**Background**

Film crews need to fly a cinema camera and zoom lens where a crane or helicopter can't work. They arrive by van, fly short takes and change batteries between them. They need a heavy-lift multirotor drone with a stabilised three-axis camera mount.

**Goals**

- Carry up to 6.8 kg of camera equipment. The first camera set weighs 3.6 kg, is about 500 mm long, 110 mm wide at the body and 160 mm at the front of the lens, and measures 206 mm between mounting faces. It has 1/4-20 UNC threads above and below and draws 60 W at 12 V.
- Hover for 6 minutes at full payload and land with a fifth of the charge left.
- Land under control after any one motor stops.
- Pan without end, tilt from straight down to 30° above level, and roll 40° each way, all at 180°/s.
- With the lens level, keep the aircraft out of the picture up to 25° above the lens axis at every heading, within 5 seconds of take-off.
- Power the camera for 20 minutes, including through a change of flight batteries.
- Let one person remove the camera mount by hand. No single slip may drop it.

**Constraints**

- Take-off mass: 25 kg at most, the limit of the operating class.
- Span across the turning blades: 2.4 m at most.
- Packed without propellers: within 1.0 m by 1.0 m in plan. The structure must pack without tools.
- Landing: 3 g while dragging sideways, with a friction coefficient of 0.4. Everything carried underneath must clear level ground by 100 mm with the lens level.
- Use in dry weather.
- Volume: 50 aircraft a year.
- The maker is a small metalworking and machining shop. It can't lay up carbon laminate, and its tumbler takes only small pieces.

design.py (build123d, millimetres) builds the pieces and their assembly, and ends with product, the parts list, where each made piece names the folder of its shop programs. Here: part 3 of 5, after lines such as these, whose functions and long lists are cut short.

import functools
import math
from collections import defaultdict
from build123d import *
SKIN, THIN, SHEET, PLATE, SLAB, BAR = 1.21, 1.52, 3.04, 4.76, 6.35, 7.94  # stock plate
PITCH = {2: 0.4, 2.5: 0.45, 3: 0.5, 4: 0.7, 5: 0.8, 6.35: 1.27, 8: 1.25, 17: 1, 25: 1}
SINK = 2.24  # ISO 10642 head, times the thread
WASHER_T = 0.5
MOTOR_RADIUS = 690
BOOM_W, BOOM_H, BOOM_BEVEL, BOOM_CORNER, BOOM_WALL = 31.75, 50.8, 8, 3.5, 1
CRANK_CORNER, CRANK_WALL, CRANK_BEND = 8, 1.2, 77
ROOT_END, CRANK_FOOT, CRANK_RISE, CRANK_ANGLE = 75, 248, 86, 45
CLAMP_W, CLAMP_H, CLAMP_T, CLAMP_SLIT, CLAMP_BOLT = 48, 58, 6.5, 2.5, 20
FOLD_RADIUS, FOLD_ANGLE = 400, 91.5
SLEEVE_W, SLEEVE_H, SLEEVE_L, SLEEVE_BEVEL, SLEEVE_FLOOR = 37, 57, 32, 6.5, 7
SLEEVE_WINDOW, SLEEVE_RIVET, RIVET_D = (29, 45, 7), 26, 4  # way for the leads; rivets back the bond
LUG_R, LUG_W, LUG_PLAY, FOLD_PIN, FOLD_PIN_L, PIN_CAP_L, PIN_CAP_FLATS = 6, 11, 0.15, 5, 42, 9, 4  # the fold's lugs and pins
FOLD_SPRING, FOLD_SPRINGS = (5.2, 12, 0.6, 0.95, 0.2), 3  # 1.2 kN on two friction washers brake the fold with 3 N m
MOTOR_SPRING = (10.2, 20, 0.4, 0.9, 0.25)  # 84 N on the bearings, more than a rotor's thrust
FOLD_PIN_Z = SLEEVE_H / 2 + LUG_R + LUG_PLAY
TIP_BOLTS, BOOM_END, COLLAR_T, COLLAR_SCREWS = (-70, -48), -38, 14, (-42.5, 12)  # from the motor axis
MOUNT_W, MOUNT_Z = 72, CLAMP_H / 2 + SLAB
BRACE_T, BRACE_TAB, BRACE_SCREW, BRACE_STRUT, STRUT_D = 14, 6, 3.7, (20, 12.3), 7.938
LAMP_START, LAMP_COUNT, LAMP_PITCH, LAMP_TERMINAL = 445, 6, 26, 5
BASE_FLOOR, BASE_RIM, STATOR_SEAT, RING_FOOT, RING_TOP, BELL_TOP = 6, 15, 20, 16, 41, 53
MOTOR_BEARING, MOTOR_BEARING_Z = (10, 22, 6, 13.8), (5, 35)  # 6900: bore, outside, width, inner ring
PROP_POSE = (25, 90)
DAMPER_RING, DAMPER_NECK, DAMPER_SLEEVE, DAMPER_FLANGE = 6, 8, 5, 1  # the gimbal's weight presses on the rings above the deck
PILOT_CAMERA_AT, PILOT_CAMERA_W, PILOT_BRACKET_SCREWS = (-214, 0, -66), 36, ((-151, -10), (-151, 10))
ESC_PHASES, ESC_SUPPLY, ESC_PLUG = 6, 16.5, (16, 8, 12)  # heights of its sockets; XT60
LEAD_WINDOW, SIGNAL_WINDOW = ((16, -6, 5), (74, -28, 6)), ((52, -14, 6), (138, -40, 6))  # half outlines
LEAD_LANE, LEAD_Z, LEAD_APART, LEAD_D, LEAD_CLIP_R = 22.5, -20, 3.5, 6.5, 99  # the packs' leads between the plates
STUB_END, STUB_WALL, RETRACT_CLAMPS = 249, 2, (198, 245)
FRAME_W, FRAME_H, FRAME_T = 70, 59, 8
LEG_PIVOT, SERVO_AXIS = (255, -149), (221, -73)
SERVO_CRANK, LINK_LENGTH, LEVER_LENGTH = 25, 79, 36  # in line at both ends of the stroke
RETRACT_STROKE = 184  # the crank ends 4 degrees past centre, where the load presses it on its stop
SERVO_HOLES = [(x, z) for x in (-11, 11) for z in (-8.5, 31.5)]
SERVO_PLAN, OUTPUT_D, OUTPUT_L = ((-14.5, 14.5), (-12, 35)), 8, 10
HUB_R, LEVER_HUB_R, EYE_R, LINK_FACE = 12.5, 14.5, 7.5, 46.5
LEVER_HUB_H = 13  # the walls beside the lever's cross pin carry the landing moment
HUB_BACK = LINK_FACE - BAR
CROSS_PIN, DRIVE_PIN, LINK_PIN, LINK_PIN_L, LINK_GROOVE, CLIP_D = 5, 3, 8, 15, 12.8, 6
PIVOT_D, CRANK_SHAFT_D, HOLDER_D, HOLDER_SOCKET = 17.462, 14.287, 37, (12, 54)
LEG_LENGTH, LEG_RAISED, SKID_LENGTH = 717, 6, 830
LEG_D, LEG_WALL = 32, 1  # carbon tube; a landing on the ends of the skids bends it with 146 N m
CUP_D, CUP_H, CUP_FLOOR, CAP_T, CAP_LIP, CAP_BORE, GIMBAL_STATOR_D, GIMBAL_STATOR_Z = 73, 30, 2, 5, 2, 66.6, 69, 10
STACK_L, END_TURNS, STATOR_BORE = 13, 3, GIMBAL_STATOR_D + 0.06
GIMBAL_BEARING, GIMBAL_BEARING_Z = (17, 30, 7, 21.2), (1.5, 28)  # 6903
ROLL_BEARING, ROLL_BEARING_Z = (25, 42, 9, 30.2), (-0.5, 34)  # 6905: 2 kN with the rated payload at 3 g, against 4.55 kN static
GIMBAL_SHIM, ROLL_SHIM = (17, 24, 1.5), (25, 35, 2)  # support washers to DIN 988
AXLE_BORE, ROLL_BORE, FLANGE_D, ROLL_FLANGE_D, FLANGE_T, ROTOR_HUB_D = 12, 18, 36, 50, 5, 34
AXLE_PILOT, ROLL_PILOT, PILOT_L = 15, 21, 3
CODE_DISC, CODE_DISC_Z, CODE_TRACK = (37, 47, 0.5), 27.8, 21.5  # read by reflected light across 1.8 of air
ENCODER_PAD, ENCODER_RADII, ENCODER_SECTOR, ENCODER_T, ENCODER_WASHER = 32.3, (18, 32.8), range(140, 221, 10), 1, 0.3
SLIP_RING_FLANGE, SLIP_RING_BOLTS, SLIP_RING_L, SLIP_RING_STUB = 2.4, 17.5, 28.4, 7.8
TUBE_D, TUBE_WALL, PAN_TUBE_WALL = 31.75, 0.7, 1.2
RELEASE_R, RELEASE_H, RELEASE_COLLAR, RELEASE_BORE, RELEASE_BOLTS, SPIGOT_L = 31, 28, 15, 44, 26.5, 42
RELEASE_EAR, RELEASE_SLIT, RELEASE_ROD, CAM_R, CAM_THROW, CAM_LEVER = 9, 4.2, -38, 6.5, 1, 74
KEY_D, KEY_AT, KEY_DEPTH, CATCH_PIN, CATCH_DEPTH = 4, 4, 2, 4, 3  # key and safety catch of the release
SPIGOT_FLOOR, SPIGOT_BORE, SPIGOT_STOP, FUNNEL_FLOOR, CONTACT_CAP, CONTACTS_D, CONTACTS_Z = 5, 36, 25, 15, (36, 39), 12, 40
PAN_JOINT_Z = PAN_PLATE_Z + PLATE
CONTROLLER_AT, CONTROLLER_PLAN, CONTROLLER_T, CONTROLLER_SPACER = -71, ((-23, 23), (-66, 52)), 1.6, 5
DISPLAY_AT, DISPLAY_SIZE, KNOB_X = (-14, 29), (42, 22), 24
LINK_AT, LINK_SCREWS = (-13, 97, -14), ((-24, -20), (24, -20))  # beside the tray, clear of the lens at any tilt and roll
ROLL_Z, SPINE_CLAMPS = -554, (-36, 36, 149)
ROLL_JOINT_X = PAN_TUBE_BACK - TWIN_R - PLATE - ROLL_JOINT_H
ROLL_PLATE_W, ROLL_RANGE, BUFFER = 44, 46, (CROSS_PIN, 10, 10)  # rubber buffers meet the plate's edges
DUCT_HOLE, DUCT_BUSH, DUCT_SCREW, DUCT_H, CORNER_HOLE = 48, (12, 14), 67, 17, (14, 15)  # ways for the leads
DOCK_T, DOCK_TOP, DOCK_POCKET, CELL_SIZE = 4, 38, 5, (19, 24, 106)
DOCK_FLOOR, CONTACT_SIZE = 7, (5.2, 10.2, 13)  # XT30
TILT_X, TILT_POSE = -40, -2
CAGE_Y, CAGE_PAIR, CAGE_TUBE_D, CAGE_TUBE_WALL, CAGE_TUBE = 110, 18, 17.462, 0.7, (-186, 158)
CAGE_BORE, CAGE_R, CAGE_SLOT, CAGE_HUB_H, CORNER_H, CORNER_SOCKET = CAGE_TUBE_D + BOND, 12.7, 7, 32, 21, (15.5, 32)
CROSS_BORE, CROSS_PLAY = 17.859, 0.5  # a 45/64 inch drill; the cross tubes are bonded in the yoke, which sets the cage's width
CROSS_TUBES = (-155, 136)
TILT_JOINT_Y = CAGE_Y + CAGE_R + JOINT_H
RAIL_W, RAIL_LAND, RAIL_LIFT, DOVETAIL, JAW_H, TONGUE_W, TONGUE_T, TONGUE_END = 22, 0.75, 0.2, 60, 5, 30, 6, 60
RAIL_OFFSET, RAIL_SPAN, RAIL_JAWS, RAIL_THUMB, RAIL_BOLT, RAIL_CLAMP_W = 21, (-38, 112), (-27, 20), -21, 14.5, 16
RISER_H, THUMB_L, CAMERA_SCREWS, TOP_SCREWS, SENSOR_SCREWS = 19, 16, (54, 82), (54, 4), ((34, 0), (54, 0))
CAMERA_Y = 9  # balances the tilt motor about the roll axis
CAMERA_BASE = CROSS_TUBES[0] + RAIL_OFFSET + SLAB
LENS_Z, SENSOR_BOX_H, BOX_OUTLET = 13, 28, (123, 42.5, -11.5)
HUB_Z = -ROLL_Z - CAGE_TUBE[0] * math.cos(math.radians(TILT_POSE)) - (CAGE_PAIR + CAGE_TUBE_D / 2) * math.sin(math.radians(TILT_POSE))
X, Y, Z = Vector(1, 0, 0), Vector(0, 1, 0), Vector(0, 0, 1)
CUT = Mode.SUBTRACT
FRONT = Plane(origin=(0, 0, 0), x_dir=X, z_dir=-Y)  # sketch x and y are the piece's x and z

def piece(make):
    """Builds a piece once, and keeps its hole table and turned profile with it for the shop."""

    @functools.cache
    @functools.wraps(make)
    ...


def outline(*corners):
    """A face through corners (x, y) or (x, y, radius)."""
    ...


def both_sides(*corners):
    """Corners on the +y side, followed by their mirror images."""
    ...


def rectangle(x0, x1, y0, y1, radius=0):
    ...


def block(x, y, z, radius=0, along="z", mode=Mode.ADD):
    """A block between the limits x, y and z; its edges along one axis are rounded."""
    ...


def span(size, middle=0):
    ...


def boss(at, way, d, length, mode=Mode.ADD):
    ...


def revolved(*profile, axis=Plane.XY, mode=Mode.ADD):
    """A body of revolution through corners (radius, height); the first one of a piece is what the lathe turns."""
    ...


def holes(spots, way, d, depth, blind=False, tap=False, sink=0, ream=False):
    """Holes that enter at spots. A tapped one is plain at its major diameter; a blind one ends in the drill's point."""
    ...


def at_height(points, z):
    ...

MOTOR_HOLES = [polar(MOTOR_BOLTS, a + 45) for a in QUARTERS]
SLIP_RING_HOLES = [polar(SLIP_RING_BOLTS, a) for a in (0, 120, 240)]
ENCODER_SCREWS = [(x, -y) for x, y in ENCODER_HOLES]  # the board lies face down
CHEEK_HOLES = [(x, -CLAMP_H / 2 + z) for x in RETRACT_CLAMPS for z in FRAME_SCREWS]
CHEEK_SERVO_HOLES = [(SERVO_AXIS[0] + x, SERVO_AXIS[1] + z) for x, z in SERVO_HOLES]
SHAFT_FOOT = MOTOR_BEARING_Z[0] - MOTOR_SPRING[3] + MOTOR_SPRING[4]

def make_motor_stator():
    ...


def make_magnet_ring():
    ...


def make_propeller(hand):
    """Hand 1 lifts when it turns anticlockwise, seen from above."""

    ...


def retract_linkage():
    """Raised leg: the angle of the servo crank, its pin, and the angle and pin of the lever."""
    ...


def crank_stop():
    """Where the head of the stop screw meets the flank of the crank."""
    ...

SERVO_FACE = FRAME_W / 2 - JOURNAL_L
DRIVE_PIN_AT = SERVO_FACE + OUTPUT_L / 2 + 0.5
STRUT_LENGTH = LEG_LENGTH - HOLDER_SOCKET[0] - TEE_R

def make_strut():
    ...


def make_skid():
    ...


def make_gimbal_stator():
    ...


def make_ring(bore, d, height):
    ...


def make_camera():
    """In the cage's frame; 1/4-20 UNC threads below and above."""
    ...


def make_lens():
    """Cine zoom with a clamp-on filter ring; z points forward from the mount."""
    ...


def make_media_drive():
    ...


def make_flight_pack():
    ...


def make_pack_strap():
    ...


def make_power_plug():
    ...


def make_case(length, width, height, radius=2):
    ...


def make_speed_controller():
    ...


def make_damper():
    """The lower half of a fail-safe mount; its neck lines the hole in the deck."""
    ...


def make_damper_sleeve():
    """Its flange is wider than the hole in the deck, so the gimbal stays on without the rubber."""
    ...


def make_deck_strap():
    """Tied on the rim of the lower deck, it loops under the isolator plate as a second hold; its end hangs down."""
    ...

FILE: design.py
@piece
def make_edge_trim(window):
    corners = both_sides(*window)
    with BuildPart() as trim:
        edge = outline(*corners)
        for z, grow, height in ((-0.6, 2, 0.6), (0, 0, SKIN), (SKIN, 2, 0.6)):
            extrude(Pos(0, 0, z) * (Face(edge.outer_wire().offset_2d(grow)) if grow else edge), height, dir=Z)
        extrude(Face(edge.outer_wire().offset_2d(-0.8)), 2 * SKIN, both=True, mode=CUT)
    return trim.part


@piece
def make_fold_liner():
    w, h, r = SLEEVE_WINDOW
    with BuildPart() as liner:
        block((-SLEEVE_FLOOR, 0), span(w), span(h), r, "x")
        block((-SLEEVE_FLOOR, 0), span(w - 1.6), span(h - 1.6), r - 0.8, "x", CUT)
    return liner.part


@piece
def make_pilot_camera():
    """Looks along -x; it tilts on an M3 thread in each side."""
    w = PILOT_CAMERA_W
    with BuildPart() as camera:
        block((-10, 4), span(w), span(w), 3, "x")
        block((4, 10), span(w - 8), span(w - 8), 3, "x")
        revolved((0, 10), (10, 10), (10, 19), (7, 19), (7, 23), (8.5, 23), (8.5, 30), (6, 30), (5, 28.5), (0, 28.5),
                 axis=Plane((0, 0, 0), z_dir=-X))
        for side in (-1, 1):
            holes([(0, side * w / 2, 0)], -side * Y, 3, 5, blind=True, tap=True)
    return camera.part


@piece
def make_patch_antenna():
    with BuildPart() as antenna:
        block(span(32), span(32), (0, 5), 2)
        chamfer(antenna.edges().group_by(Axis.Z)[-1], 1)
        revolved((0, 5), (2.5, 5), (1.5, 6), (0, 6))
    return antenna.part


@piece
def make_data_radio():
    with BuildPart() as radio:
        block(span(116), span(64), (0, 16), 6)
        chamfer(radio.edges().group_by(Axis.Z)[-1], 3)
        block(span(92), span(46), (15, 16), 3, mode=CUT)
        holes([(x, y, 16) for x in (-50.5, 50.5) for y in (-24, 24)], -Z, 5, 1.5)
    return radio.part


@piece
def make_lamp_strip():
    with BuildPart() as strip:
        block((0, LAMP_COUNT * LAMP_PITCH), span(10), (-1, 0))
        for k in range(LAMP_COUNT):
            block(span(6, (k + 0.5) * LAMP_PITCH), span(6), (-3.5, -1))
        block((LAMP_COUNT * LAMP_PITCH - 6, LAMP_COUNT * LAMP_PITCH), span(10), (-LAMP_TERMINAL, -1))
    return strip.part


@piece
def make_lock_pin():
    """Ball-lock pin with a push button; the shank points to -z."""
    with BuildPart() as pin:
        revolved((0, -28), (2, -28), (FOLD_PIN / 2, -27), (FOLD_PIN / 2, 0), (4, 0), (4, 6), (5.8, 8), (5.8, 12), (3, 12), (3, 15), (0, 15))
    return pin.part


@piece
def make_servo_case():
    """The output points to +z from the mounting face."""
    with BuildPart() as case:
        block(*SERVO_PLAN, (-36, 0), 3)
        boss((0, 0, 0), -Z, OUTPUT_D + 0.06, 6, CUT)
        holes(at_height(SERVO_HOLES, 0), -Z, 2.5, 6, blind=True, tap=True)
    return case.part


@piece
def make_servo_output():
    with BuildPart() as output:
        boss((0, 0, -6), Z, OUTPUT_D, 6 + OUTPUT_L)
        holes([(0, OUTPUT_D / 2, DRIVE_PIN_AT - SERVO_FACE)], -Y, DRIVE_PIN + 0.1, OUTPUT_D)
    return output.part


@piece
def make_link_pin():
    r = LINK_PIN / 2
    with BuildPart() as pin:
        revolved((0, 0), (r - 0.4, 0), (r, 0.6), (r, LINK_GROOVE), (CLIP_D / 2, LINK_GROOVE), (CLIP_D / 2, LINK_GROOVE + 0.75),
                 (r, LINK_GROOVE + 0.75), (r, LINK_PIN_L - 0.4), (r - 0.4, LINK_PIN_L), (0, LINK_PIN_L))
    return pin.part


@piece
def make_lead_clip():
    """Grips the two leads of a pack, which run along x."""
    middle = LEAD_Z + CLAMP_H / 2
    with BuildPart() as clip:
        block(span(8), span(18), (0, middle + 5.5), 2, "x")
        with BuildSketch(Plane.YZ):
            with Locations((0, middle)):
                SlotCenterToCenter(2 * LEAD_APART, LEAD_D)
            add(rectangle(-2.5, 2.5, middle, middle + 6))
        extrude(amount=4, both=True, mode=CUT)
    return clip.part


@piece
def make_skid_cap():
    with BuildPart() as cap:
        revolved((0, 4), (20.5, 4, 5), (20.5, -34), (18, -37), (0.485 * LEG_D, -37), (0.485 * LEG_D, 0), (0, 0))
    return cap.part


@piece
def make_tube_plug(d, wall):
    with BuildPart() as plug:
        revolved((0, 2), (d / 2 - 1, 2), (d / 2, 1), (d / 2, 0), (d / 2 - wall + 0.4, 0), (d / 2 - wall + 0.4, -8),
                 (d / 2 - wall - 1.5, -8), (d / 2 - wall - 1.5, 0), (0, 0))
    return plug.part


@piece
def make_stop_collar():
    """Lever collar on the pan tube; z lies along the tube."""
    with BuildPart() as collar:
        boss((0, 0, 0), Z, 39, 14)
        extrude(Plane.YZ * outline((17, 3), (22, 1, 2), (38, 24, 2), (33, 27, 2), (17, 11)), 4, both=True)
        boss((0, 0, 0), Z, TUBE_D, 14, CUT)
    return collar.part


@piece
def make_release_lever():
    """Shut: the cam's crown points to +y, and the handle to -x."""
    with BuildPart() as lever:
        boss((0, CAM_THROW, -6), Z, 2 * CAM_R, 12)
        add(Solid.make_loft([(Plane.YZ.offset(x) * rectangle(*span(t, y), *span(h), 1)).outer_wire()
                             for x, y, t, h in ((-2, -1, 7, 11), (-24, -2, 4.5, 10), (-CAM_LEVER, 1, 3, 5))], ruled=True))
        boss((0, 0, -6), Z, 7.1, 12, CUT)
        block((-2.55, 10), (-2.55, 10), span(5.4), mode=CUT)
    return lever.part


CAM_PIVOT = RELEASE_EAR + 1 + CAM_R + CAM_THROW
ROD_LENGTH = CAM_PIVOT + RELEASE_EAR + 7.5


@piece
def make_lever_rod():
    with BuildPart() as rod:
        boss((0, 0, -6), Z, 7, 12)
        boss((0, 0, 0), Y, 5, ROD_LENGTH)
    return rod.part

@piece
def make_catch_body():
    """Index plunger M8; it screws in toward -z, and the spring inside it pushes the pin the same way."""
    with BuildPart() as body:
        with BuildSketch():
            RegularPolygon(5, 6, major_radius=False)
        extrude(amount=10)
        boss((0, 0, 0), -Z, 8, 8)
        boss((0, 0, 10), -Z, CATCH_PIN + 0.06, 18, CUT)
    return body.part


@piece
def make_catch_pin():
    r, tip = CATCH_PIN / 2, RELEASE_BORE / 2 - CATCH_DEPTH - RELEASE_R
    with BuildPart() as pin:
        revolved((0, tip), (r - 0.5, tip), (r, tip + 0.5), (r, 10), (5, 10), (5, 16), (8, 18), (8, 22, 2), (0, 22))
    return pin.part


@piece
def make_contact_pins():
    """The sprung pins point to -z."""
    with BuildPart() as plug:
        boss((0, 0, 1), Z, CONTACTS_D, 6)
        with BuildSketch():
            with PolarLocations(3, 4):
                Circle(0.75)
        extrude(amount=1)
    return plug.part


@piece
def make_thumb_screw():
    with BuildPart() as screw:
        revolved((0, -THUMB_L), (1.6, -THUMB_L), (2, 0.4 - THUMB_L), (2, 0), (6.5, 0), (6.5, 10.4), (5.9, 11), (0, 11))
        with BuildSketch():
            with PolarLocations(6.8, 16):
                Circle(0.7)
        extrude(amount=11, mode=CUT)
    return screw.part


@piece
def make_slip_ring_case():
    stub = SLIP_RING_STUB / 2 + 0.05
    with BuildPart() as case:
        revolved((stub, 0), (22.25, 0), (22.25, -SLIP_RING_FLANGE), (11, -SLIP_RING_FLANGE), (11, -SLIP_RING_L), (0, -SLIP_RING_L),
                 (0, -10), (stub, -10))
        holes(at_height(SLIP_RING_HOLES, 0), -Z, 3.5, SLIP_RING_FLANGE)
    return case.part


@piece
def make_slip_ring_core():
    with BuildPart() as core:
        revolved((0, -10), (SLIP_RING_STUB / 2, -10), (SLIP_RING_STUB / 2, 9.7), (2, 9.7), (2, 0), (0, 0))
    return core.part


@piece
def make_video_link():
    with BuildPart() as link:
        block(span(136), span(62), (-17, 0), 5)
        chamfer(link.edges().group_by(Axis.Z)[0], 3)
        holes(at_height(LINK_SCREWS, 0), -Z, 3, 6, blind=True, tap=True)
    return link.part


@piece
def make_pilot_transmitter():
    """In the retract's frame, on the outside of its plain cheek."""
    face = FRAME_W / 2 + SHEET
    with BuildPart() as transmitter:
        block((168, 232), (face, face + 24), (-97, -59), 2, "x")
        for k in range(7):
            block((204, 228), span(2, face + 24), span(2, -92 + 4.6 * k), mode=CUT)
            block((231, 233), (face + 10, face + 18), span(2, -92 + 4.6 * k), mode=CUT)
        boss((232, face + 5, -72), X, 8, 10)  # SMA socket
    return transmitter.part


@piece
def make_mushroom_antenna():
    face = FRAME_W / 2 + SHEET
    stem = [(242, face + 5, -72), (276, face + 5, -72), (276, 20, -72), (276, 20, -90)]
    with BuildPart() as antenna:
        with BuildLine() as path:
            FilletPolyline(*stem, radius=7)
        with BuildSketch(Plane(stem[0], z_dir=X)):
            Circle(2.6)
        sweep(path=path.line)
        revolved((0, 1), (23, 1, 10), (23, -29, 13), (0, -29), axis=Plane(stem[-1]))
    return antenna.part


@piece
def make_lens_control():
    with BuildPart() as unit:
        block((-26, 0), span(28), (-54, 22), 3)
        block((-22, -6), span(20), (22, 30))
        boss((-17, -15, 31), Y, 25, 30)
        boss((-17, -15, 31), Y, 9, 1.5, CUT)
        boss((-17, 0, -54), -Z, 9, 10)  # plug of the lens lead
        revolved((0, 0), (3, 0), (3, 7), (2, 8), (2, 11), (4, 13), (4, 22, 3), (0, 22), axis=Plane((-5, 5, -54), z_dir=-Z))  # stub aerial
        for k in range(5):
            block((-27, -24.5), span(20), span(1.6, -42 + 4 * k), mode=CUT)
    return unit.part


@piece
def make_gimbal_receiver():
    with BuildPart() as receiver:
        block(span(104), span(40), (-15, 0), 4, "y")
        for x in (-42, -34, -26, -18):
            boss((x, -20, -7.5), Y, 4, 1, CUT)
        block((2, 30), (-22, -19), (-12, -3), 3, "y")
    return receiver.part


@piece
def make_gimbal_battery():
    with BuildPart() as battery:
        block(span(CELL_SIZE[0]), span(CELL_SIZE[1]), (0, CELL_SIZE[2]), 3)
        block(span(1.6, CELL_SIZE[0] / 2), span(12), (14, 66), 3, "x", CUT)
        block(span(CONTACT_SIZE[0] + 0.2), span(CONTACT_SIZE[1] + 0.2), (0, CONTACT_SIZE[2] - DOCK_FLOOR + 0.5), mode=CUT)
    return battery.part


@piece
def make_knob():
    with BuildPart() as knob:
        revolved((0, -5), (4, -5), (4, 0), (7, 0), (6, 3), (2.5, 3), (2.5, 6), (0, 6))
    return knob.part


@piece
def make_satellite_receiver():
    with BuildPart() as receiver:
        revolved((0, 0), (25, 0), (25, 15, 6), (0, 15))
    return receiver.part


# ---------------------------------------------------------------- standard parts
@piece
def make_screw(standard, d, length):
    tip, key = 0.12 * d, {2: 1.5, 2.5: 2, 3: 2.5, 4: 3, 6.35: 4}.get(d, 2)
    shank = [(0, -length), (d / 2 - tip, -length), (d / 2, tip - length)]
    if standard == "ISO4762":
        r, top = {2: 1.9, 3: 2.75, 4: 3.5}[d], d
        head = [(d / 2, 0), (r, 0), (r, 0.9 * d), (r - 0.09 * d, d)]
    elif standard == "ISO10642":
        r, top, key = SINK * d / 2, 0, key - 0.5
        head = [(d / 2, d / 2 - r), (r, 0)]
    elif standard == "TAPPING":
        shank, top = [(0, -length), (0.3, -length), (d / 2, 0.8 * d - length)], 2.4
        head = [(d / 2, 0), (2.75, 0), (2.75, 1.4), (1.8, top)]
    else:
        r, top, key = 0.95 * d, 0.55 * d, key - 0.5
        head = [(d / 2, 0), (r, 0), (r, 0.08 * d), (0.8 * r, 0.33 * d), (0.42 * r, top)]
    with BuildPart() as screw:
        revolved(*shank, *head, (0, top))
        with BuildSketch(Plane.XY.offset(top)):
            RegularPolygon(key / 2, 6, major_radius=False)
        extrude(amount=-0.55 * d if standard == "ISO4762" else -0.35 * d, mode=CUT)
    return screw.part


@piece
def make_e_clip():
    with BuildPart() as clip:
        revolved((CLIP_D / 2, 0), (CLIP_D, 0), (CLIP_D, 0.7), (CLIP_D / 2, 0.7))
        block((0, CLIP_D), span(5.26), (0, 0.7), mode=CUT)
    return clip.part


@piece
def make_nyloc_nut(d, flats, hexagon, height):
    with BuildPart() as nut:
        with BuildSketch():
            RegularPolygon(flats / 2, 6, major_radius=False)
        extrude(amount=hexagon)
        revolved((0, hexagon), (0.47 * flats, hexagon), (0.4 * flats, height), (0, height))
        boss((0, 0, 0), Z, d, height, CUT)
    return nut.part


@piece
def make_rivet(grip):
    r = RIVET_D / 2
    head = [(1.75 * r, 0), (1.4 * r, 0.65 * r), (0.7 * r, 1.1 * r), (0, 1.2 * r)]
    with BuildPart() as rivet:
        revolved(*((x, -grip - z) for x, z in reversed(head)), (r, -grip), (r, 0), *head)
    return rivet.part


@piece
def make_disc_spring(spring):
    """At its free height; the outer edge stands on z = 0."""
    bore, d, t, height, _ = spring
    with BuildPart() as disc:
        revolved((d / 2, 0), (d / 2, t), (bore / 2, height), (bore / 2, height - t))
    return disc.part


@piece
def make_dowel(d, length):
    with BuildPart() as dowel:
        revolved((0, 0), (0.4 * d, 0), (d / 2, 0.1 * d), (d / 2, length - 0.1 * d), (0.4 * d, length), (0, length))
    return dowel.part


def make_inner_ring(bearing):
    return make_ring(bearing[0], bearing[3], bearing[2])


@piece
def make_outer_ring(bearing):
    _, outside, width, inner = bearing
    with BuildPart() as ring:
        revolved((inner / 2 + 0.05, 0.3), (outside / 2 - 1.5, 0.3), (outside / 2 - 1.5, 0), (outside / 2 - 0.3, 0), (outside / 2, 0.3),
                 (outside / 2, width - 0.3), (outside / 2 - 0.3, width), (outside / 2 - 1.5, width), (outside / 2 - 1.5, width - 0.3),
                 (inner / 2 + 0.05, width - 0.3))
    return ring.part


# ---------------------------------------------------------------- list of pieces
BLACK, BRIGHT, RED, NYLON = "#2a2b2e anodised aluminium", "aluminium", "#b3202c anodised aluminium", "#2b2c2f plastic"
CLEAR_COAT = "#b8bcc0 anodised aluminium"
AL, AL_TUBE, AL_HARD, STEEL = "aluminium 6061-T6", "aluminium 6063-T6", "aluminium 7075-T6", "stainless steel 303"

MADE = {
    "Top plate": (AL_HARD, BLACK), "Bottom plate": (AL_HARD, BLACK), "Lower deck": (AL_HARD, BLACK), "Isolator plate": (AL_HARD, BLACK),
    "Battery deck": (AL_HARD, BLACK), "Antenna plate": (AL_HARD, BLACK), "Long pillar": (AL, RED), "Deck pillar": (AL, RED),
    "Board pillar": (AL, RED), "Dome": ("PA12", NYLON), "Radio holder": ("PA12", NYLON), "Grip pad": ("foam", "black foam"),
    "Power board": ("FR4", "green"), "Pilot bracket": ("PA12", "#a9b4bd plastic"),

    "Crank": (AL_TUBE, BLACK), "Boom": (AL_TUBE, BLACK), "Stub": (AL_TUBE, BLACK), "Boom clamp": (AL, BRIGHT), "Root clamp": (AL, BRIGHT),
    "Tip collar": (AL, BRIGHT), "Inner sleeve": (AL, CLEAR_COAT), "Outer sleeve": (AL, CLEAR_COAT), "Pin cap": (AL, RED),
    "Motor plate": (AL, BLACK), "Cross brace": (AL, RED), "Brace strut": (AL, RED), "Motor base": (AL, BLACK), "Motor bell": (AL, BLACK),
    "Motor shaft": (STEEL, "stainless steel"), "Shaft collar": ("stainless steel 304", "stainless steel"), "Prop plate": (AL, BLACK),

    "Retract frame": (AL, BLACK), "Servo cheek": (AL_HARD, BLACK), "Plain cheek": (AL_HARD, BLACK), "Servo crank": (AL_HARD, BLACK),
    "Crank shaft": (AL_HARD, BLACK), "Crank bearing": (AL, BLACK), "Crank bush": ("phosphor bronze", "bronze"),
    "Retract link": (AL_HARD, BLACK), "Leg lever": (AL_HARD, RED), "Pivot shaft": (AL_HARD, CLEAR_COAT),
    "Pivot bush": ("phosphor bronze", "bronze"), "Pivot spacer": ("acetal (POM)", "black plastic"), "Leg holder": (AL, BLACK),
    "Skid tee": (AL, BLACK),

    "Joint cup": (AL, BLACK), "Joint cap": (AL, BLACK), "Joint axle": (AL_HARD, BLACK), "Roll axle": (AL_HARD, BLACK),
    "Rotor hub": (AL, BRIGHT), "Roll hub": (AL, BRIGHT), "Lock nut": (STEEL, "stainless steel"), "Roll nut": (STEEL, "stainless steel"),
    "Encoder board": ("FR4", "green"),

    "Release socket": (AL, BLACK), "Release collar": (AL, BLACK), "Release spigot": (AL, BLACK), "Contact cap": ("PA12", NYLON),
    "Pan plate": (AL, BLACK), "Twin clamp": (AL, BLACK), "Pan tube": (AL, BLACK), "Pan hood": ("PA12", "#45484d plastic"),
    "Pan tray": ("PA12", NYLON), "Controller board": ("FR4", "green"), "Inner saddle": ("PA12", NYLON), "Outer saddle": ("PA12", NYLON),
    "Spine sleeve": ("PA12", NYLON), "Roll plate": (AL, BLACK), "Battery dock": ("PA12", NYLON), "Yoke beam": (AL, BLACK),
    "Yoke lid": (AL, BLACK), "Duct cover": ("PA12", NYLON), "Corner cap": ("PA12", NYLON), "Side tube": (AL, BLACK),
    "Tilt arm": (AL, BLACK),

    "Cage tube": (AL, BLACK), "Cross tube": (AL, BLACK), "Cage hub": (AL, BLACK), "Corner clamp": (AL, BLACK), "Rail clamp": (AL, BLACK),
    "Camera rail": (AL, BLACK), "Top rail clamp": (AL, BLACK), "Top rail": (AL, BLACK), "Top riser": ("PA12", NYLON),
    "Sensor box": ("PA12", NYLON),
}

OUTRUNNER = "frameless brushless outrunner motor 72 x 15, 24 slots 22 poles, 135 rpm/V, 44.4 V 2400 W"
TORQUE_MOTOR = "frameless brushless torque motor 69 x 13, 22.2 V 55 W, 1 N m at 1.6 A, 1.5 N m at 2.5 A"
SERVO = "geared servo 12 V 24 W, 353:1, 6 N m peak, with position sensor and cross-drilled 8 mm output"
CAMERA = "cinema camera with zoom lens and media drive, 12 V 60 W"
SLIP_RING = "capsule slip ring 22 mm with flange, 12 ways 2 A"
VIDEO = "5.8 GHz video transmitter 12 V 4 W with mushroom antenna"
DAMPER = "two-piece fail-safe rubber mount 14 mm with flanged sleeve for M3"
CAM_CLAMP = "eccentric cam lever 74 with M5 rod, self-locking"
PLUNGER = "spring-loaded index plunger M8 with 4 mm pin, 5 to 12 N"
CONTACTS = "spring-pin connector pair 12 mm, 4 ways 2 A"


def dowel(d, length):
    return (lambda: make_dowel(d, length), f"hardened dowel pin {d} m6 x {length}, ISO 8734 C1", "stainless steel", "stainless steel",
            round(d * d * length * 0.006, 1))


def disc_spring(spring, grams):
    return (lambda: make_disc_spring(spring), f"disc spring DIN 2093 {spring[1]} x {spring[0]} x {spring[2]}", "blackened steel",
            "spring steel", grams)


def carbon_tube(make, length):
    return (make, f"roll-wrapped carbon tube {LEG_D} x {LEG_D - 2 * LEG_WALL} x {length}", "#1d1e20 plastic", "carbon fibre",
            round(0.151 * length))


def rivet(wall):
    grip = round((SLEEVE_H - BOOM_H) / 2 + wall, 1)
    return lambda: make_rivet(grip), f"RIVET {RIVET_D}x{grip}"


# Name: shape, what it is sold as, finish, material, grams
BOUGHT = {
    "Motor stator": (make_motor_stator, OUTRUNNER, "copper", "copper", 205),
    "Magnet ring": (make_magnet_ring, OUTRUNNER, "#4b4f53 paint", "steel", 115),
    "Propeller CCW": (lambda: make_propeller(1), "carbon propeller 28 x 9.2 inch, anticlockwise", "#1d1e20 plastic", "carbon fibre", 80),
    "Propeller CW": (lambda: make_propeller(-1), "carbon propeller 28 x 9.2 inch, clockwise", "#1d1e20 plastic", "carbon fibre", 80),
    "Lock pin": (make_lock_pin, "ball-lock pin 5 x 22 with push button", RED, "stainless steel", 8),
    "Red lamp strip": (make_lamp_strip, "self-adhesive LED strip 12 V 1.4 W, red", "#ff3018 plastic", "plastic", 4),
    "Green lamp strip": (make_lamp_strip, "self-adhesive LED strip 12 V 1.4 W, green", "#20e050 plastic", "plastic", 4),
    "Flight pack": (make_flight_pack, "lithium polymer battery 6S 22.2 V 7000 mAh 25C with balance lead", "#8d9cad plastic",
                    "plastic", 1000),
    "Pack strap": (make_pack_strap, "hook-and-loop strap 20 x 300", "black fabric", "fabric", 7),
    "Deck strap": (make_deck_strap, "hook-and-loop strap 12 x 130", "black fabric", "fabric", 1.5),
    "Power plug": (make_power_plug, "anti-spark plug pair with 7 mm contacts, 150 A continuous, 250 A peak", "#d9a441 plastic", "PA6", 24),
    "Supply plug": (lambda: make_case(*ESC_PLUG, 1), "cable plug XT60, 60 A", "#d9a441 plastic", "PA6", 3.5),
    "Fuse holder": (lambda: make_case(26, 12, 18), "in-line holder with mini blade fuse 5 A 58 V", "black plastic", "PA6", 5),
    "Lead trim": (lambda: make_edge_trim(LEAD_WINDOW), "rubber edge trim for 1.2 sheet, 180 long", "black rubber", "rubber", 0.9),
    "Signal trim": (lambda: make_edge_trim(SIGNAL_WINDOW), "rubber edge trim for 1.2 sheet, 280 long", "black rubber", "rubber", 1.4),
    "Fold liner": (make_fold_liner, "self-adhesive rubber strip 7 x 0.8, 135 long", "black rubber", "rubber", 0.9),
    "Balance plug": (lambda: make_case(20, 6, 12, 0.5), "balance plug JST-XH, 7 ways", "#8a8d90 plastic", "PA6", 1),
    "Speed controller": (make_speed_controller, "brushless speed controller 12S 44.4 V 80 A with heat sink, XT60 and motor sockets",
                         "#b9b6ad paint", "aluminium", 80),
    "Flight controller": (lambda: make_case(70, 44, 22), "flight controller 5 V 3 W with gyros, accelerometers and barometer",
                          "#e07818 plastic", "plastic", 70),
    "Regulator": (lambda: make_case(44, 24, 12), "step-down regulator 60 V to 12 V 8 A and 5 V 3 A, each output current-limited",
                  "black plastic", "plastic", 30),
    "Satellite receiver": (make_satellite_receiver, "satellite receiver with compass, 5 V 1 W", "black plastic", "plastic", 33),
    "Radio receiver": (lambda: make_case(30, 18, 12), "2.4 GHz control receiver 5 V 0.5 W", "#55585c plastic", "plastic", 12),
    "Data radio": (make_data_radio, "data link radio 12 V 6 W", "#a9b4bd paint", "aluminium", 95),
    "Patch antenna": (make_patch_antenna, "self-adhesive ceramic patch antenna 32 x 32", "#a8844c plastic", "ceramic", 15),
    "Loop patch": (lambda: make_case(50, 28, 2, 1), "self-adhesive hook-and-loop patch 50 x 28", "#70757b plastic", "fabric", 1),
    "Video transmitter": (make_pilot_transmitter, VIDEO, "#3c3d40 paint", "aluminium", 55),
    "Mushroom antenna": (make_mushroom_antenna, VIDEO, "#8c9297 plastic", "plastic", 14),
    "Pilot camera": (make_pilot_camera, "pilot's video camera 36 x 36, 12 V 1 W", "#a9b4bd paint", "plastic", 22),
    "Damper": (make_damper, DAMPER, "black rubber", "rubber", 1.9),
    "Damper ring": (lambda: make_ring(DAMPER_SLEEVE, 14, DAMPER_RING), DAMPER, "black rubber", "rubber", 1),
    "Damper sleeve": (make_damper_sleeve, DAMPER, BRIGHT, "aluminium", 1.1),
    "Strut": carbon_tube(make_strut, STRUT_LENGTH),
    "Skid": carbon_tube(make_skid, SKID_LENGTH),
    "Servo case": (make_servo_case, SERVO, "#55585c paint", "aluminium", 95),
    "Servo output": (make_servo_output, SERVO, "steel", "steel", 6),
    "Link pin": (make_link_pin, "hardened hinge pin 8 x 15 with groove for an E-clip", "stainless steel", "stainless steel", 5.7),
    "Fold pin": (lambda: make_dowel(FOLD_PIN, FOLD_PIN_L), "double-ended stud M5 x 42 with plain shank", "stainless steel",
                 "stainless steel", 6),
    "Friction washer": (lambda: make_ring(*FOLD_SPRING[:2], WASHER_T), "fibre friction washer 5.2 x 12 x 0.5", "#7a3b2e plastic",
                        "bakelite", 0.1),
    "Fold spring": disc_spring(FOLD_SPRING, 0.4),
    "Motor spring": disc_spring(MOTOR_SPRING, 0.7),
    "Holder pin": dowel(CROSS_PIN, 36),
    "Crank pin": dowel(CROSS_PIN, round(2 * HUB_R - 1)),
    "Lever pin": dowel(CROSS_PIN, round(2 * LEVER_HUB_R - 1)),
    "Drive pin": dowel(DRIVE_PIN, 14),
    "Lead clip": (make_lead_clip, "self-adhesive clip for two 6.5 mm leads", "black plastic", "PA6", 1.5),
    "Skid cap": (make_skid_cap, "rubber ferrule for 32 tube", "black rubber", "rubber", 24),
    "Tube plug": (lambda: make_tube_plug(TUBE_D, PAN_TUBE_WALL), "rubber end plug for 31.75 tube", "black rubber", "rubber", 3),
    "Stop collar": (make_stop_collar, "lever shaft collar 31.75", BLACK, "aluminium", 19),
    "Cage collar": (lambda: make_ring(CAGE_TUBE_D, 21, 8), "clamping ring 17.5 x 21 x 8", BLACK, "aluminium", 2.5),
    "Release lever": (make_release_lever, CAM_CLAMP, BLACK, "aluminium", 10),
    "Lever rod": (make_lever_rod, CAM_CLAMP, "stainless steel", "stainless steel", 8),
    "Catch body": (make_catch_body, PLUNGER, "blackened steel", "steel", 8),
    "Catch pin": (make_catch_pin, PLUNGER, "black plastic", "steel", 4),
    "Release key": dowel(KEY_D, 10),
    "Contact pins": (make_contact_pins, CONTACTS, "black plastic", "plastic", 1.5),
    "Contact pads": (lambda: make_ring(0, CONTACTS_D, 6), CONTACTS, "black plastic", "plastic", 1.5),
    "Stop pin": dowel(CROSS_PIN, 20),
    "Roll buffer": (lambda: make_ring(BUFFER[0] - 0.4, *BUFFER[1:]), "rubber buffer sleeve 4.6 x 10 x 10", "black rubber", "rubber", 0.8),
    "Gimbal stator": (make_gimbal_stator, TORQUE_MOTOR, "copper", "copper", 130),
    "Gimbal rotor": (lambda: make_ring(ROTOR_HUB_D + 0.05, 43.8, STACK_L), TORQUE_MOTOR, "steel", "steel", 50),
    "Code disc": (lambda: make_ring(*CODE_DISC), "reflective absolute code disc 47 x 37 x 0.5", "chrome", "aluminium", 0.9),
    "Joint washer": (lambda: make_ring(GIMBAL_SHIM[0] + 0.05, *GIMBAL_SHIM[1:]), "support washer DIN 988 S 17 x 24", "steel", "steel", 2.7),
    "Roll washer": (lambda: make_ring(ROLL_SHIM[0] + 0.05, *ROLL_SHIM[1:]), "support washer DIN 988 S 25 x 35", "steel", "steel", 7.4),
    "Roll bearing inner": (lambda: make_inner_ring(ROLL_BEARING), "ball bearing 6905-ZZ, 25 x 42 x 9", "steel", "steel", 14),
    "Roll bearing outer": (lambda: make_outer_ring(ROLL_BEARING), "ball bearing 6905-ZZ, 25 x 42 x 9", "steel", "steel", 28),
    "Slip ring sleeve": (lambda: make_ring(SLIP_RING_STUB - 0.3, AXLE_BORE + 0.3, 8), "rubber coupling sleeve 7.5 x 12.3 x 8",
                         "black rubber", "rubber", 0.5),
    "Dock contact": (lambda: make_case(*CONTACT_SIZE, 0.5), "battery plug XT30U, 15 A", "#d9a441 plastic", "PA6", 1.2),
    "Slip ring case": (make_slip_ring_case, SLIP_RING, "black plastic", "plastic", 12),
    "Slip ring core": (make_slip_ring_core, SLIP_RING, "black plastic", "plastic", 3),
    "Display": (lambda: make_case(*DISPLAY_SIZE, 1.5, 0.5), "OLED display module 1.3 inch, 3.3 V 0.1 W", "#101418 plastic", "glass", 4),
    "Menu knob": (make_knob, "five-way menu switch 3.3 V", "black plastic", "plastic", 2),
    "Video link": (make_video_link, "HD video link transmitter with SDI input, 12 V 8 W", "#3c3d40 paint", "aluminium", 110),
    "Gimbal receiver": (make_gimbal_receiver, "gimbal control receiver 12 V 1 W", "#8e969c paint", "aluminium", 45),
    "Lens control": (make_lens_control, "lens control receiver 12 V 2 W", "#3f4245 paint", "aluminium", 50),
    "Gimbal battery": (make_gimbal_battery, "lithium-ion battery 6S 22.2 V 850 mAh with protection, thermistor, switch and XT30 socket",
                       "#33363a plastic", "plastic", 110),
    "Inertial sensor": (lambda: make_case(30, 22, 8), "inertial sensor module with CAN bus, 5 V 0.3 W", "black plastic", "plastic", 8),
    "Camera": (make_camera, CAMERA, "#2c2d30 paint", "aluminium", 1750),
    "Lens": (make_lens, CAMERA, "#38342f paint", "aluminium", 1800),
    "Media drive": (make_media_drive, CAMERA, RED, "aluminium", 30),
    "Camera screw": (lambda: make_screw("ISO10642", 6.35, 12.7), "countersunk camera screw 1/4-20 UNC x 1/2", "stainless steel",
                     "stainless steel", 4),
    "Long camera screw": (lambda: make_screw("ISO10642", 6.35, 31.75), "countersunk camera screw 1/4-20 UNC x 1 1/4", "stainless steel",
                          "stainless steel", 9),
    "Thumb screw": (make_thumb_screw, "knurled thumb screw M4 x 16 with locking patch", BLACK, "stainless steel", 5),
    "Roll bush": (lambda: make_ring(ROLL_BORE - 2, ROLL_BORE + 0.3, 8), "rubber cable bush 16 x 18 x 8", "black rubber", "rubber", 0.6),
    "Cage bush": (lambda: make_ring(AXLE_BORE, AXLE_PILOT + 0.3, 22), "rubber cable bush 12 x 15 x 22", "black rubber", "rubber", 1.8),
    "Wall bush": (lambda: make_ring(DUCT_BUSH[0], DUCT_BUSH[1] + 0.3, 3), "rubber cable bush 12 x 14 x 3", "black rubber", "rubber", 0.2),
    "Board spacer": (lambda: make_ring(3.2, 6, CONTROLLER_SPACER), "nylon spacer 3.2 x 6 x 5", "white plastic", "PA6", 0.1),
}
# Name: diameter, start and end of each thread
MALE_THREADS = {"Camera screw": [(6.35, Z * -4, Z * -12.7)], "Long camera screw": [(6.35, Z * -4, Z * -31.75)],
                "Thumb screw": [(4, Z * 0, Z * -THUMB_L)], "Catch body": [(8, Z * 0, Z * -8)],
                "Lever rod": [(5, Y * CAM_PIVOT, Y * ROD_LENGTH)],
                "Fold pin": [(FOLD_PIN, Z * 10, Z * 0), (FOLD_PIN, Z * (FOLD_PIN_L - 10), Z * FOLD_PIN_L)]}
SCREW_KINDS = {"Cap": "ISO4762", "Button": "ISO7380", "Countersunk": "ISO10642", "Tapping": "TAPPING"}
# The clamp bolts and the screws of the retracts' cheeks carry the landing loads. All other screws are stainless.
HIGH_TENSILE = ("Cap screw M3x65", "Countersunk screw M3x10", "Countersunk screw M2.5x30")
STANDARD = {
    "Nut M3": (lambda: make_nyloc_nut(3, 5.5, 2.4, 4), "ISO10511 M3"),
    "Nut M5": (lambda: make_nyloc_nut(5, 8, 4.7, 6.2), "ISO7040 M5"),
    "Crank rivet": rivet(CRANK_WALL),
    "Boom rivet": rivet(BOOM_WALL),
    "Washer M5": (lambda: make_ring(5.3, 10, 1), "ISO7089 M5"),
    "Nylon washer": (lambda: make_ring(2.2, 5, ENCODER_WASHER), "NYLON M2"),
    "E-clip": (make_e_clip, f"DIN6799 {CLIP_D}"),
    # A 6900 weighs 9.5 g and a 6903 18 g.
    "Motor bearing inner": (lambda: make_inner_ring(MOTOR_BEARING), "BEARING 6900", 3),
    "Motor bearing outer": (lambda: make_outer_ring(MOTOR_BEARING), "BEARING 6900", 6.5),
    "Joint bearing inner": (lambda: make_inner_ring(GIMBAL_BEARING), "BEARING 6903", 6),
    "Joint bearing outer": (lambda: make_outer_ring(GIMBAL_BEARING), "BEARING 6903", 12),
}


def folder(name):
    return name.lower().replace(" ", "_")


def shape_of(name):
    if name in MADE:
        return globals()["make_" + folder(name)]()
    if name in BOUGHT or name in STANDARD:
        return (BOUGHT | STANDARD)[name][0]()
    kind, _, size = name.split()
    return make_screw(SCREW_KINDS[kind], *(float(n) for n in size.lstrip("M").split("x")))


def entry(name):
    if name in MADE:
        return {"folder": folder(name), "material": MADE[name][0], "finish": MADE[name][1]}
    if name in STANDARD:
        return dict(zip(("bought", "grams"), STANDARD[name][1:]))
    if name not in BOUGHT:
        kind, _, size = name.split()
        grade, finish = (" class 12.9 zinc flake", "zinc steel") if name in HIGH_TENSILE else ("", "stainless steel")
        return {"bought": f"{SCREW_KINDS[kind]} {size}{grade}", "finish": finish}
    threads = [{"male": False, "d": h["d"], "pitch": PITCH[h["d"]], "from": h["at"], "to": h["at"] + h["way"] * h["depth"]}
               for h in shape_of(name).holes if h["tap"]]
    threads += [{"male": True, "d": d, "pitch": PITCH[d], "from": start, "to": end} for d, start, end in MALE_THREADS.get(name, ())]
    words = ({"threads": threads} if threads else {}) | ({"flexible": True} if name.endswith("spring") else {})
    return dict(zip(("bought", "finish", "material", "grams"), BOUGHT[name][1:])) | words


# ---------------------------------------------------------------- putting it together
# Screws and lock nuts in metal are set with thread locker. Tubes are bonded with epoxy; pins, hubs and stators with retaining compound.
places, bodies = defaultdict(list), defaultdict(list, frame=[])
joins, joints, stops, loops, limbs, drives, cables = [], [], [], [], [], [], []
SPIN, spins = dict(zip((1, -1), PROP_POSE)), {}
HUB = Pos(0, 0, HUB_Z)
HERE = Location()
SHEATHS = {"black": "black rubber", "red": "#a8322e plastic", "grey": "#77797c plastic"}


def facing(spot, way, x=None):
    return Plane(Vector(spot), x_dir=x, z_dir=way).location


def point(frame, *spot):
    return [round(v, 4) for v in (frame * Pos(*spot)).position]


def direction(frame, way):
    return [round(v, 6) for v in (frame * Pos(way)).position - frame.position]


def copies(name):
    return [place * shape_of(name) for place in places[name]]


class Unit:
    """Pieces that are put together on the bench, placed in a frame of their own."""

    def __init__(self, name, frame, body):
        self.name, self.frame, self.body, self.steps = name, frame, body, []

    def copy(self, name, place=HERE, body=None):
        places[name].append(self.frame * place)
        bodies[body or self.body].append(f"{name}-{len(places[name])}")
        return bodies[body or self.body][-1]

    def step(self, names, way, travel, **words):
        self.steps.append({"put": list(names)} | ({"from": direction(self.frame, way), "travel": travel, **words} if self.steps else {}))

    def put(self, name, place=HERE, way=Z, travel=60, body=None, **held):
        """One copy; held names a join and the copies that it is joined to."""
        made = self.copy(name, place, body)
        self.step([made], way, travel)
        joins.extend([made, other, how] for how, others in held.items() for other in ([others] if isinstance(others, str) else others))
        return made

    def put_all(self, name, where, way=Z, travel=60, body=None):
        made = [self.copy(name, place, body) for place in where]
        self.step(made, way, travel)
        return made

    def screws(self, name, spots, way, body=None, travel=None):
        """Screws or nuts that come from that way."""
        length = float(name.rpartition("x")[2]) if name[-1].isdigit() and "x" in name else 12
        return self.put_all(name, [facing(spot, way) for spot in spots], way, travel or length + 1, body)

    def tie(self, name, place, *others):
        band = self.copy(name, place)
        self.steps.append({"put": [band], "in_place": "tied"})
        joins.extend([band, other, "tie"] for other in others)

    def bearing(self, name, z, way, seat, inner_body):
        outer, inner = self.copy(f"{name} outer", Pos(0, 0, z)), self.copy(f"{name} inner", Pos(0, 0, z), inner_body)
        self.step([outer, inner], way, 40)
        joins.append([outer, seat, "press"])
        return inner

    def aside(self, name, place=HERE, body=None):
        return Unit(f"{self.name} {name}", self.frame * place, body or self.body)

    def mount(self, unit, way=Z, travel=80):
        first = not self.steps
        self.steps.append({"group": unit.name, "steps": unit.steps})
        self.steps.append({"put": ["@" + unit.name]} | ({} if first else {"from": direction(self.frame, way), "travel": travel}))


def hinge(name, on, moves, frame, spot, axis, **words):
    joints.append({"name": name, "type": "hinge", "on": on, "moves": moves, "at": point(frame, *spot), "axis": direction(frame, axis),
                   **words})


def cable(d, colour, *runs, bend=None):
    """A cable along runs of (body, frame, corners). A fourth number is a corner's radius, otherwise bend or 4 d; at 0, the cable hangs through the corner."""
    spots = [(body, Vector(point(frame, *p[:3])), [*p[3:], 4 * d if bend is None else bend][0])
             for body, frame, corners in runs for p in corners]
    legs = [b[1] - a[1] for a, b in zip(spots, spots[1:])]
    through = [[*spots[0][:2], legs[0].normalized()]]
    room = [leg.length * (0.9 if k in (0, len(legs) - 1) else 0.49) for k, leg in enumerate(legs)]
    for k, (body, here, radius) in enumerate(spots[1:-1]):
        a, b = legs[k].normalized(), legs[k + 1].normalized()
        tangent = min(radius * math.tan(math.radians(a.get_angle(b) / 2)), room[k], room[k + 1])
        through += [[body, here - a * tangent, a], [body, here + b * tangent, b]] if tangent > 1 else [[body, here, (a + b).normalized()]]
    cables.append({"d": d, "finish": SHEATHS[colour], "through": through + [[*spots[-1][:2], legs[-1].normalized()]]})


def clamp_place(x):
    return facing((x, 0, 0), X, Y)


def fold_sleeve(unit, name, rivets, place, tube):
    """Bonded and riveted on its tube; the squeezer reaches the rivets through the window."""
    way = Vector(direction(place, X))
    sleeve = unit.put(name, place, way, glue=tube)
    for up in (-1, 1):
        unit.put(rivets, place * facing((-SLEEVE_RIVET, 0, up * SLEEVE_H / 2), Z * up), Z * up, 12)
    unit.put("Fold liner", place, way, 20, glue=sleeve)
    return sleeve


def rotor_motor(arm, name, place):
    """A motor on its plate."""
    motor = Unit(f"{name} motor", arm.frame * place, arm.body)
    base = motor.put("Motor base")
    rings = [motor.bearing("Motor bearing", z, way, base, name) for z, way in zip(MOTOR_BEARING_Z, (-Z, Z))]
    stator = motor.put("Motor stator", Pos(0, 0, STATOR_SEAT), glue=base)
    rotor = motor.aside("rotor", Rot(0, 0, SPIN[round(direction(place, Z)[2])]), name)
    bell = rotor.put("Motor bell")
    magnets = rotor.put("Magnet ring", Pos(0, 0, RING_FOOT), -Z, glue=bell)
    rotor.put("Motor shaft", press=bell, glue=rings[1])
    motor.mount(rotor)
    motor.put("Motor spring", Pos(0, 0, SHAFT_FOOT - MOTOR_SPRING[4]), -Z, body=name)
    motor.put("Shaft collar", Pos(0, 0, SHAFT_FOOT - THIN), -Z, body=name)
    motor.screws("Button screw M4x10", [(0, 0, SHAFT_FOOT - THIN)], -Z, name)  # it holds the rotor down and carries no torque
    motor.put("Motor plate", Pos(0, 0, -SLAB), -Z)
    motor.screws("Cap screw M4x12", at_height(MOTOR_HOLES, -SLAB), -Z)
    hinge(name, arm.body, name, motor.frame, (0, 0, RING_TOP), Z * direction(place, Z)[2])
    drives.append({"joint": name, "by": [stator, magnets], "rated": 1.5, "peak": 4, "speed": 30000})
    return motor


def outer_arm(k, angle):
    """Boom, lamp strip and the two motors; the origin is on the motor axis."""
    arm = Unit(f"arm {k}", HUB * Rot(0, 0, angle) * Pos(MOTOR_RADIUS, 0, CRANK_RISE), f"arm {k}")
    fold = FOLD_RADIUS - MOTOR_RADIUS
    boom = arm.put("Boom", Pos(fold + SLEEVE_FLOOR, 0, 0))
    arm.sleeve = fold_sleeve(arm, "Outer sleeve", "Boom rivet", Pos(fold, 0, 0) * Rot(0, 0, 180), boom)
    arm.put("Red lamp strip" if abs(angle) < 90 else "Green lamp strip", Pos(LAMP_START - MOTOR_RADIUS, 0, -BOOM_H / 2), -Z, glue=boom)
    arm.put("Boom clamp", clamp_place(TIP_BOLTS[0]), X, clamp=boom)
    arm.put("Tip collar", clamp_place(BOOM_END), X)
    for side in (-1, 1):
        arm.screws("Button screw M3x10", [(COLLAR_SCREWS[0], side * CLAMP_W / 2, s * COLLAR_SCREWS[1]) for s in (-1, 1)], Y * side)
    arm.motors = []
    for up, level in ((1, "upper"), (-1, "lower")):
        motor = rotor_motor(arm, f"{level} rotor {k}", Rot(90 - 90 * up, 0, 0) * Pos(0, 0, MOUNT_Z))
        arm.mount(motor, Z * up)
        arm.motors.append((f"{level} rotor {k}", motor.frame, up))
    for up in (1, -1):
        arm.screws("Cap screw M3x70", [(x, up * CLAMP_BOLT, up * MOUNT_Z) for x in TIP_BOLTS], Z * up)
    brace = arm.aside("brace", Plane.YZ.location)
    cross = brace.put("Cross brace")
    for s in (-1, 1):
        for t in (-1, 1):
            brace.put("Brace strut", facing((s * BRACE_STRUT[0], t * BRACE_STRUT[1], -BRACE_T / 2), -Z), -Z, press=cross)
    arm.mount(brace, X)
    for side in (-1, 1):
        arm.screws("Button screw M3x12", [(s * BRACE_SCREW, side * (MOUNT_W / 2 + BRACE_TAB), t * (MOUNT_Z - SLAB / 2))
                                          for s in (-1, 1) for t in (-1, 1)], Y * side)
    return arm

def fold_joint(craft, k, angle, arm, inner):
    frame = Rot(0, 0, angle) * Pos(FOLD_RADIUS, 0, CRANK_RISE)
    along, across = Vector(direction(frame, X)), Vector(direction(frame, Y))

    def on_pin(y, way=Y):
        return frame * facing((0, y, -FOLD_PIN_Z), way)

    _, _, leaf, height, squeeze = FOLD_SPRING
    springs = [LUG_W + WASHER_T + height + n * leaf for n in range(FOLD_SPRINGS)]
    craft.mount(arm, along)
    craft.put("Friction washer", on_pin(-WASHER_T / 2), -Z, 20)
    craft.put("Fold pin", on_pin(-LUG_W - PIN_CAP_L), across, glue=inner)
    craft.put("Pin cap", on_pin(-LUG_W, -Y), -across, 20)
    craft.put("Friction washer", on_pin(LUG_W), across, 20)
    for y in springs:
        craft.put("Fold spring", on_pin(y, -Y), across, 20)
    craft.put("Pin cap", on_pin(springs[-1] - squeeze), across, 20)
    lock = craft.put("Lock pin", frame * facing((0, -LUG_W, FOLD_PIN_Z), -Y), -across, body=f"lock {k}")
    joints.append({"name": f"lock {k}", "type": "slide", "on": "frame", "moves": f"lock {k}", "at": point(HUB * frame, 0, 0, FOLD_PIN_Z),
                   "axis": list(-across), "range": [0, 40], "comes_out": True})
    hinge(f"fold {k}", "frame", arm.body, HUB * frame, (0, 0, -FOLD_PIN_Z), Y, range=[0, FOLD_ANGLE], after={f"lock {k}": 40},
          holds_by=[lock, arm.sleeve])
    stops.extend({"joint": f"fold {k}", "at": end, "between": [arm.sleeve, inner]} for end in (0, FOLD_ANGLE))


def retract(k, angle):
    """Servo, crank, link and lever raise the leg; the linkage lies on the -y side."""
    unit = Unit(f"retract {k}", HUB * Rot(0, 0, angle), "frame")
    side, leg_body, crank_body = FRAME_W / 2, f"leg {k}", f"crank {k}"
    crank_angle, crank_pin, lever_angle, lever_pin = retract_linkage()

    def flat(spot, out, turn=0):
        return FRONT.location * Pos(spot[0], spot[1], out) * Rot(0, 0, turn)

    def seen(points, out):
        return [(x, -out, z) for x, z in points]

    cheek = unit.put("Servo cheek", flat((0, 0), side))
    unit.put("Pivot bush", flat(LEG_PIVOT, side), Y, press=cheek)
    housing = unit.put("Crank bearing", flat(SERVO_AXIS, side), Y)
    unit.put("Crank bush", flat(SERVO_AXIS, side), -Y, press=housing)
    stop = unit.screws("Cap screw M3x8", seen([crank_stop()], side + SHEET), -Y)[0]
    unit.screws("Nut M3", seen([crank_stop()], side), Y)
    drive = unit.aside("drive", flat(SERVO_AXIS, 0), crank_body)
    turning = Rot(0, 0, crank_angle)
    servo = [drive.copy("Servo case", Pos(0, 0, SERVO_FACE), "frame"), drive.copy("Servo output", turning * Pos(0, 0, SERVO_FACE))]
    drive.step(servo, Z, 30)
    crank_shaft = drive.put("Crank shaft", turning)
    drive.put("Drive pin", turning * facing((0, -7, DRIVE_PIN_AT), Y), direction(turning, Y), 16, press=crank_shaft)
    unit.mount(drive, Y, 40)
    unit.screws("Countersunk screw M2.5x30", seen(CHEEK_SERVO_HOLES, side + SHEET), -Y)
    unit.put_all("Retract frame", [facing((x, 0, -CLAMP_H / 2), X, Y) for x in RETRACT_CLAMPS], Y)
    unit.screws("Countersunk screw M3x10", seen(CHEEK_HOLES, side + SHEET), -Y)

    leg = unit.aside("leg", Pos(LEG_PIVOT[0], 0, LEG_PIVOT[1]) * Rot(0, -LEG_RAISED, 0), leg_body)
    holder = leg.put("Leg holder", facing((0, 0, 0), X, Y))
    shaft = leg.put("Pivot shaft", FRONT.location, -Y, 90)
    leg.put("Holder pin", Pos(0, 0, -18), press=shaft)
    strut = leg.put("Strut", facing((HOLDER_SOCKET[0], 0, 0), X), X, glue=holder)
    tee = leg.put("Skid tee", facing((LEG_LENGTH, 0, 0), Y, X), X, glue=strut)
    skid = leg.put("Skid", facing((LEG_LENGTH, -SKID_LENGTH / 2, 0), Y), Y, SKID_LENGTH / 2 + 20, glue=tee)
    for end in (-1, 1):
        leg.put("Skid cap", facing((LEG_LENGTH, end * SKID_LENGTH / 2, 0), Y * end), Y * end, press=skid)
        leg.put("Pivot spacer", facing((0, end * HOLDER_D / 2, 0), Y * end), Y * end)
    unit.mount(leg, Y)

    plain = unit.aside("cheek")
    cheek = plain.put("Plain cheek", flat((0, 0), -side - SHEET))
    plain.put("Pivot bush", facing((LEG_PIVOT[0], side, LEG_PIVOT[1]), Y), -Y, press=cheek)
    unit.mount(plain, Y, 30)
    unit.screws("Countersunk screw M3x10", seen(CHEEK_HOLES, -side - SHEET), Y)
    if angle < 0:
        unit.step([transmitter := unit.copy("Video transmitter"), unit.copy("Mushroom antenna")], Vector(1, 0.2, 0.3).normalized(), 40)
        joins.append([transmitter, cheek, "glue"])

    arms, pin_foot = {}, LINK_FACE - LINK_PIN_L / 2
    for name, pin, hub, height, axis, turn, length, body, on in (
            ("Leg lever", "Lever pin", LEVER_HUB_R, LEVER_HUB_H, LEG_PIVOT, lever_angle, LEVER_LENGTH, leg_body, shaft),
            ("Servo crank", "Crank pin", HUB_R, BAR, SERVO_AXIS, crank_angle, SERVO_CRANK, crank_body, crank_shaft)):
        arm = unit.aside(name.lower(), flat(axis, 0, turn), body)
        arms[body] = arm.put(name, Pos(0, 0, HUB_BACK))
        arm.put("Link pin", Pos(length, 0, pin_foot), press=arms[body])
        unit.mount(arm, -Y, 30)
        across = direction(flat(axis, 0, turn), Y)
        unit.put(pin, flat(axis, HUB_BACK + height / 2, turn) * facing((0, 0.5 - hub, 0), Y), across, 2 * hub + 1, body, press=on)
    unit.put("Retract link", flat(tuple(lever_pin), LINK_FACE + 0.25, crank_angle), -Y, body=f"link {k}")
    for pin, body in ((crank_pin, crank_body), (lever_pin, leg_body)):
        unit.put("E-clip", flat(tuple(pin), pin_foot + LINK_GROOVE + 0.025), -X, 12, body)

    link_y = -LINK_FACE - PLATE / 2
    hinge(f"retract {k}", "frame", crank_body, unit.frame, (SERVO_AXIS[0], -side, SERVO_AXIS[1]), Y, range=[0, RETRACT_STROKE])
    stops.append({"joint": f"retract {k}", "at": RETRACT_STROKE, "between": [arms[crank_body], stop]})
    hinge(f"link {k}", crank_body, f"link {k}", unit.frame, (crank_pin.X, link_y, crank_pin.Y), Y)
    hinge(leg_body, "frame", leg_body, unit.frame, (LEG_PIVOT[0], 0, LEG_PIVOT[1]), Y)
    loops.append({"between": [f"link {k}", leg_body], "at": point(unit.frame, lever_pin.X, link_y, lever_pin.Y),
                  "axis": direction(unit.frame, Y)})
    drives.append({"joint": f"retract {k}", "by": servo, "rated": 3, "peak": 6, "speed": 45})
    return unit


def gimbal_joint(name, frame, cup_body, axle_body, turn=0):
    """Cup, cap, bearings and hollow axle, with a torque motor and an encoder; the encoder lies open once the cup is off.
    The idle joint has neither, and no washer, so that its axle floats."""
    roll, driven = name == "roll", name != "idle"
    size, (rear, front), shim = ("Roll", ROLL_BEARING_Z, ROLL_SHIM[2]) if roll else ("Joint", GIMBAL_BEARING_Z, GIMBAL_SHIM[2])
    joint, turning = Unit(f"{name} joint", frame, cup_body), Rot(0, 0, turn)
    cap, cup = joint.aside("cap"), joint.aside("cup")
    joint.axle = joint.put(f"{size} axle", turning, body=axle_body)
    joint.cap, joint.cup = cap.put("Yoke lid" if roll else "Joint cap"), cup.put("Yoke beam" if roll else "Joint cup")
    cap.bearing(f"{size} bearing", front, Z, joint.cap, axle_body)
    cup.bearing(f"{size} bearing", rear, -Z, joint.cup, axle_body)
    if driven:
        back = ENCODER_PAD - ENCODER_WASHER
        cap.put_all("Nylon washer", [Pos(x, y, back) for x, y in ENCODER_SCREWS], -Z, 20)
        cap.put("Encoder board", facing((0, 0, back), -Z, X), -Z)
        cap.screws("Cap screw M2x4", at_height(ENCODER_SCREWS, back - ENCODER_T), -Z, travel=20)
    joint.mount(cap, -Z)
    if driven:
        if not roll:
            joint.put("Joint washer", Pos(0, 0, front - shim), -Z, body=axle_body)
        rotor = joint.aside("rotor", turning, axle_body)
        hub = rotor.put("Roll hub" if roll else "Rotor hub", glue=joint.axle)
        magnets = rotor.put("Gimbal rotor", Pos(0, 0, GIMBAL_STATOR_Z), -Z, glue=hub)
        rotor.put("Code disc", Pos(0, 0, CODE_DISC_Z), glue=hub)
        joint.mount(rotor, -Z)
        stator = cup.put("Gimbal stator", Pos(0, 0, GIMBAL_STATOR_Z), glue=joint.cup)
        drives.append({"joint": name, "by": [stator, magnets], "rated": 1, "peak": 1.5, "speed": 180})
    joint.mount(cup, -Z)
    if driven:
        joint.put(f"{size} washer", Pos(0, 0, rear - shim), -Z, body=axle_body)
    joint.put("Roll nut" if roll else "Lock nut", turning * Pos(0, 0, rear - shim), -Z, body=axle_body)
    return joint


CAGE = HUB * Pos(TILT_X, 0, ROLL_Z) * Rot(0, TILT_POSE, 0)
SENSOR_BOX = Pos(CAGE_PAIR, CAMERA_Y, CAMERA_BASE - SLAB)


def camera_cage():
    cage, sides = Unit("cage", CAGE, "cage"), []
    for side in (-1, 1):
        half = cage.aside(f"side {len(sides) + 1}", Pos(0, side * CAGE_Y, 0) * Rot(90 + 90 * side, 0, 0))
        hub = half.put("Cage hub")
        if side > 0:
            half.put("Cage bush", facing((0, CAGE_R, 0), -Y), Y, press=hub)
        foot = CAGE_TUBE[0] if side < 0 else -CAGE_TUBE[1]
        tubes = [half.put("Cage tube", Pos(x, 0, foot), Z, 220, clamp=hub) for x in (-CAGE_PAIR, CAGE_PAIR)]
        half.corners = [half.put("Corner clamp", Pos(0, 0, -side * z), Z * math.copysign(1, -side * z), clamp=tubes) for z in CROSS_TUBES]
        half.screws("Button screw M4x25", [(-1, -CAGE_R, -side * z) for z in CROSS_TUBES], -Y)
        half.put("Cage collar", facing((CAGE_PAIR, 0, -side * CAGE_TUBE[0]), -side * Z), side * Z, 20, clamp=tubes[1])
        sides.append(half)
    cage.mount(sides[0])
    for z, holder, near, far in zip(CROSS_TUBES, ("Rail clamp", "Top rail clamp"), *(half.corners for half in sides)):
        tube = cage.put("Cross tube", facing((CAGE_PAIR, CORNER_SOCKET[0] + CROSS_PLAY - CAGE_Y, z), Y), Y, glue=[near, far])
        inward, middle = Z * math.copysign(1, -z), Vector(CAGE_PAIR, CAMERA_Y, z)
        cage.put(holder, facing(middle, X.cross(inward), X), Y, 120, clamp=tube)
        cage.screws("Button screw M4x25", [middle + X * RAIL_BOLT - inward * CAGE_R], -inward)
    cage.mount(sides[1], Y)
    box, (x, y, z) = cage.aside("sensor box", SENSOR_BOX), BOX_OUTLET
    shell = box.put("Sensor box")
    for side in (-1, 1):
        box.put("Wall bush", facing((x, side * (y - 1), z), side * Y), side * Y, 10, press=shell)
    box.put("Inertial sensor", Pos(86, 22, 2 - SENSOR_BOX_H), glue=shell)
    box.put("Regulator", Pos(86, -16, 2 - SENSOR_BOX_H) * Rot(0, 0, 90), glue=shell)
    cage.mount(box, -Z)
    cage.screws("Cap screw M3x10", [point(SENSOR_BOX, x, y, -RAIL_LIFT - TONGUE_T - 4.5) for x, y in SENSOR_SCREWS], -Z, travel=40)
    return cage


ROLL_JOINT = HUB * facing((ROLL_JOINT_X, 0, ROLL_Z), X, Y)
PAN_JOINT = HUB * Pos(0, 0, PAN_JOINT_Z) * Rot(0, 0, 90)


def tilt_frame(side):
    return HUB * facing((TILT_X, side * TILT_JOINT_Y, ROLL_Z), -Y * side, X)
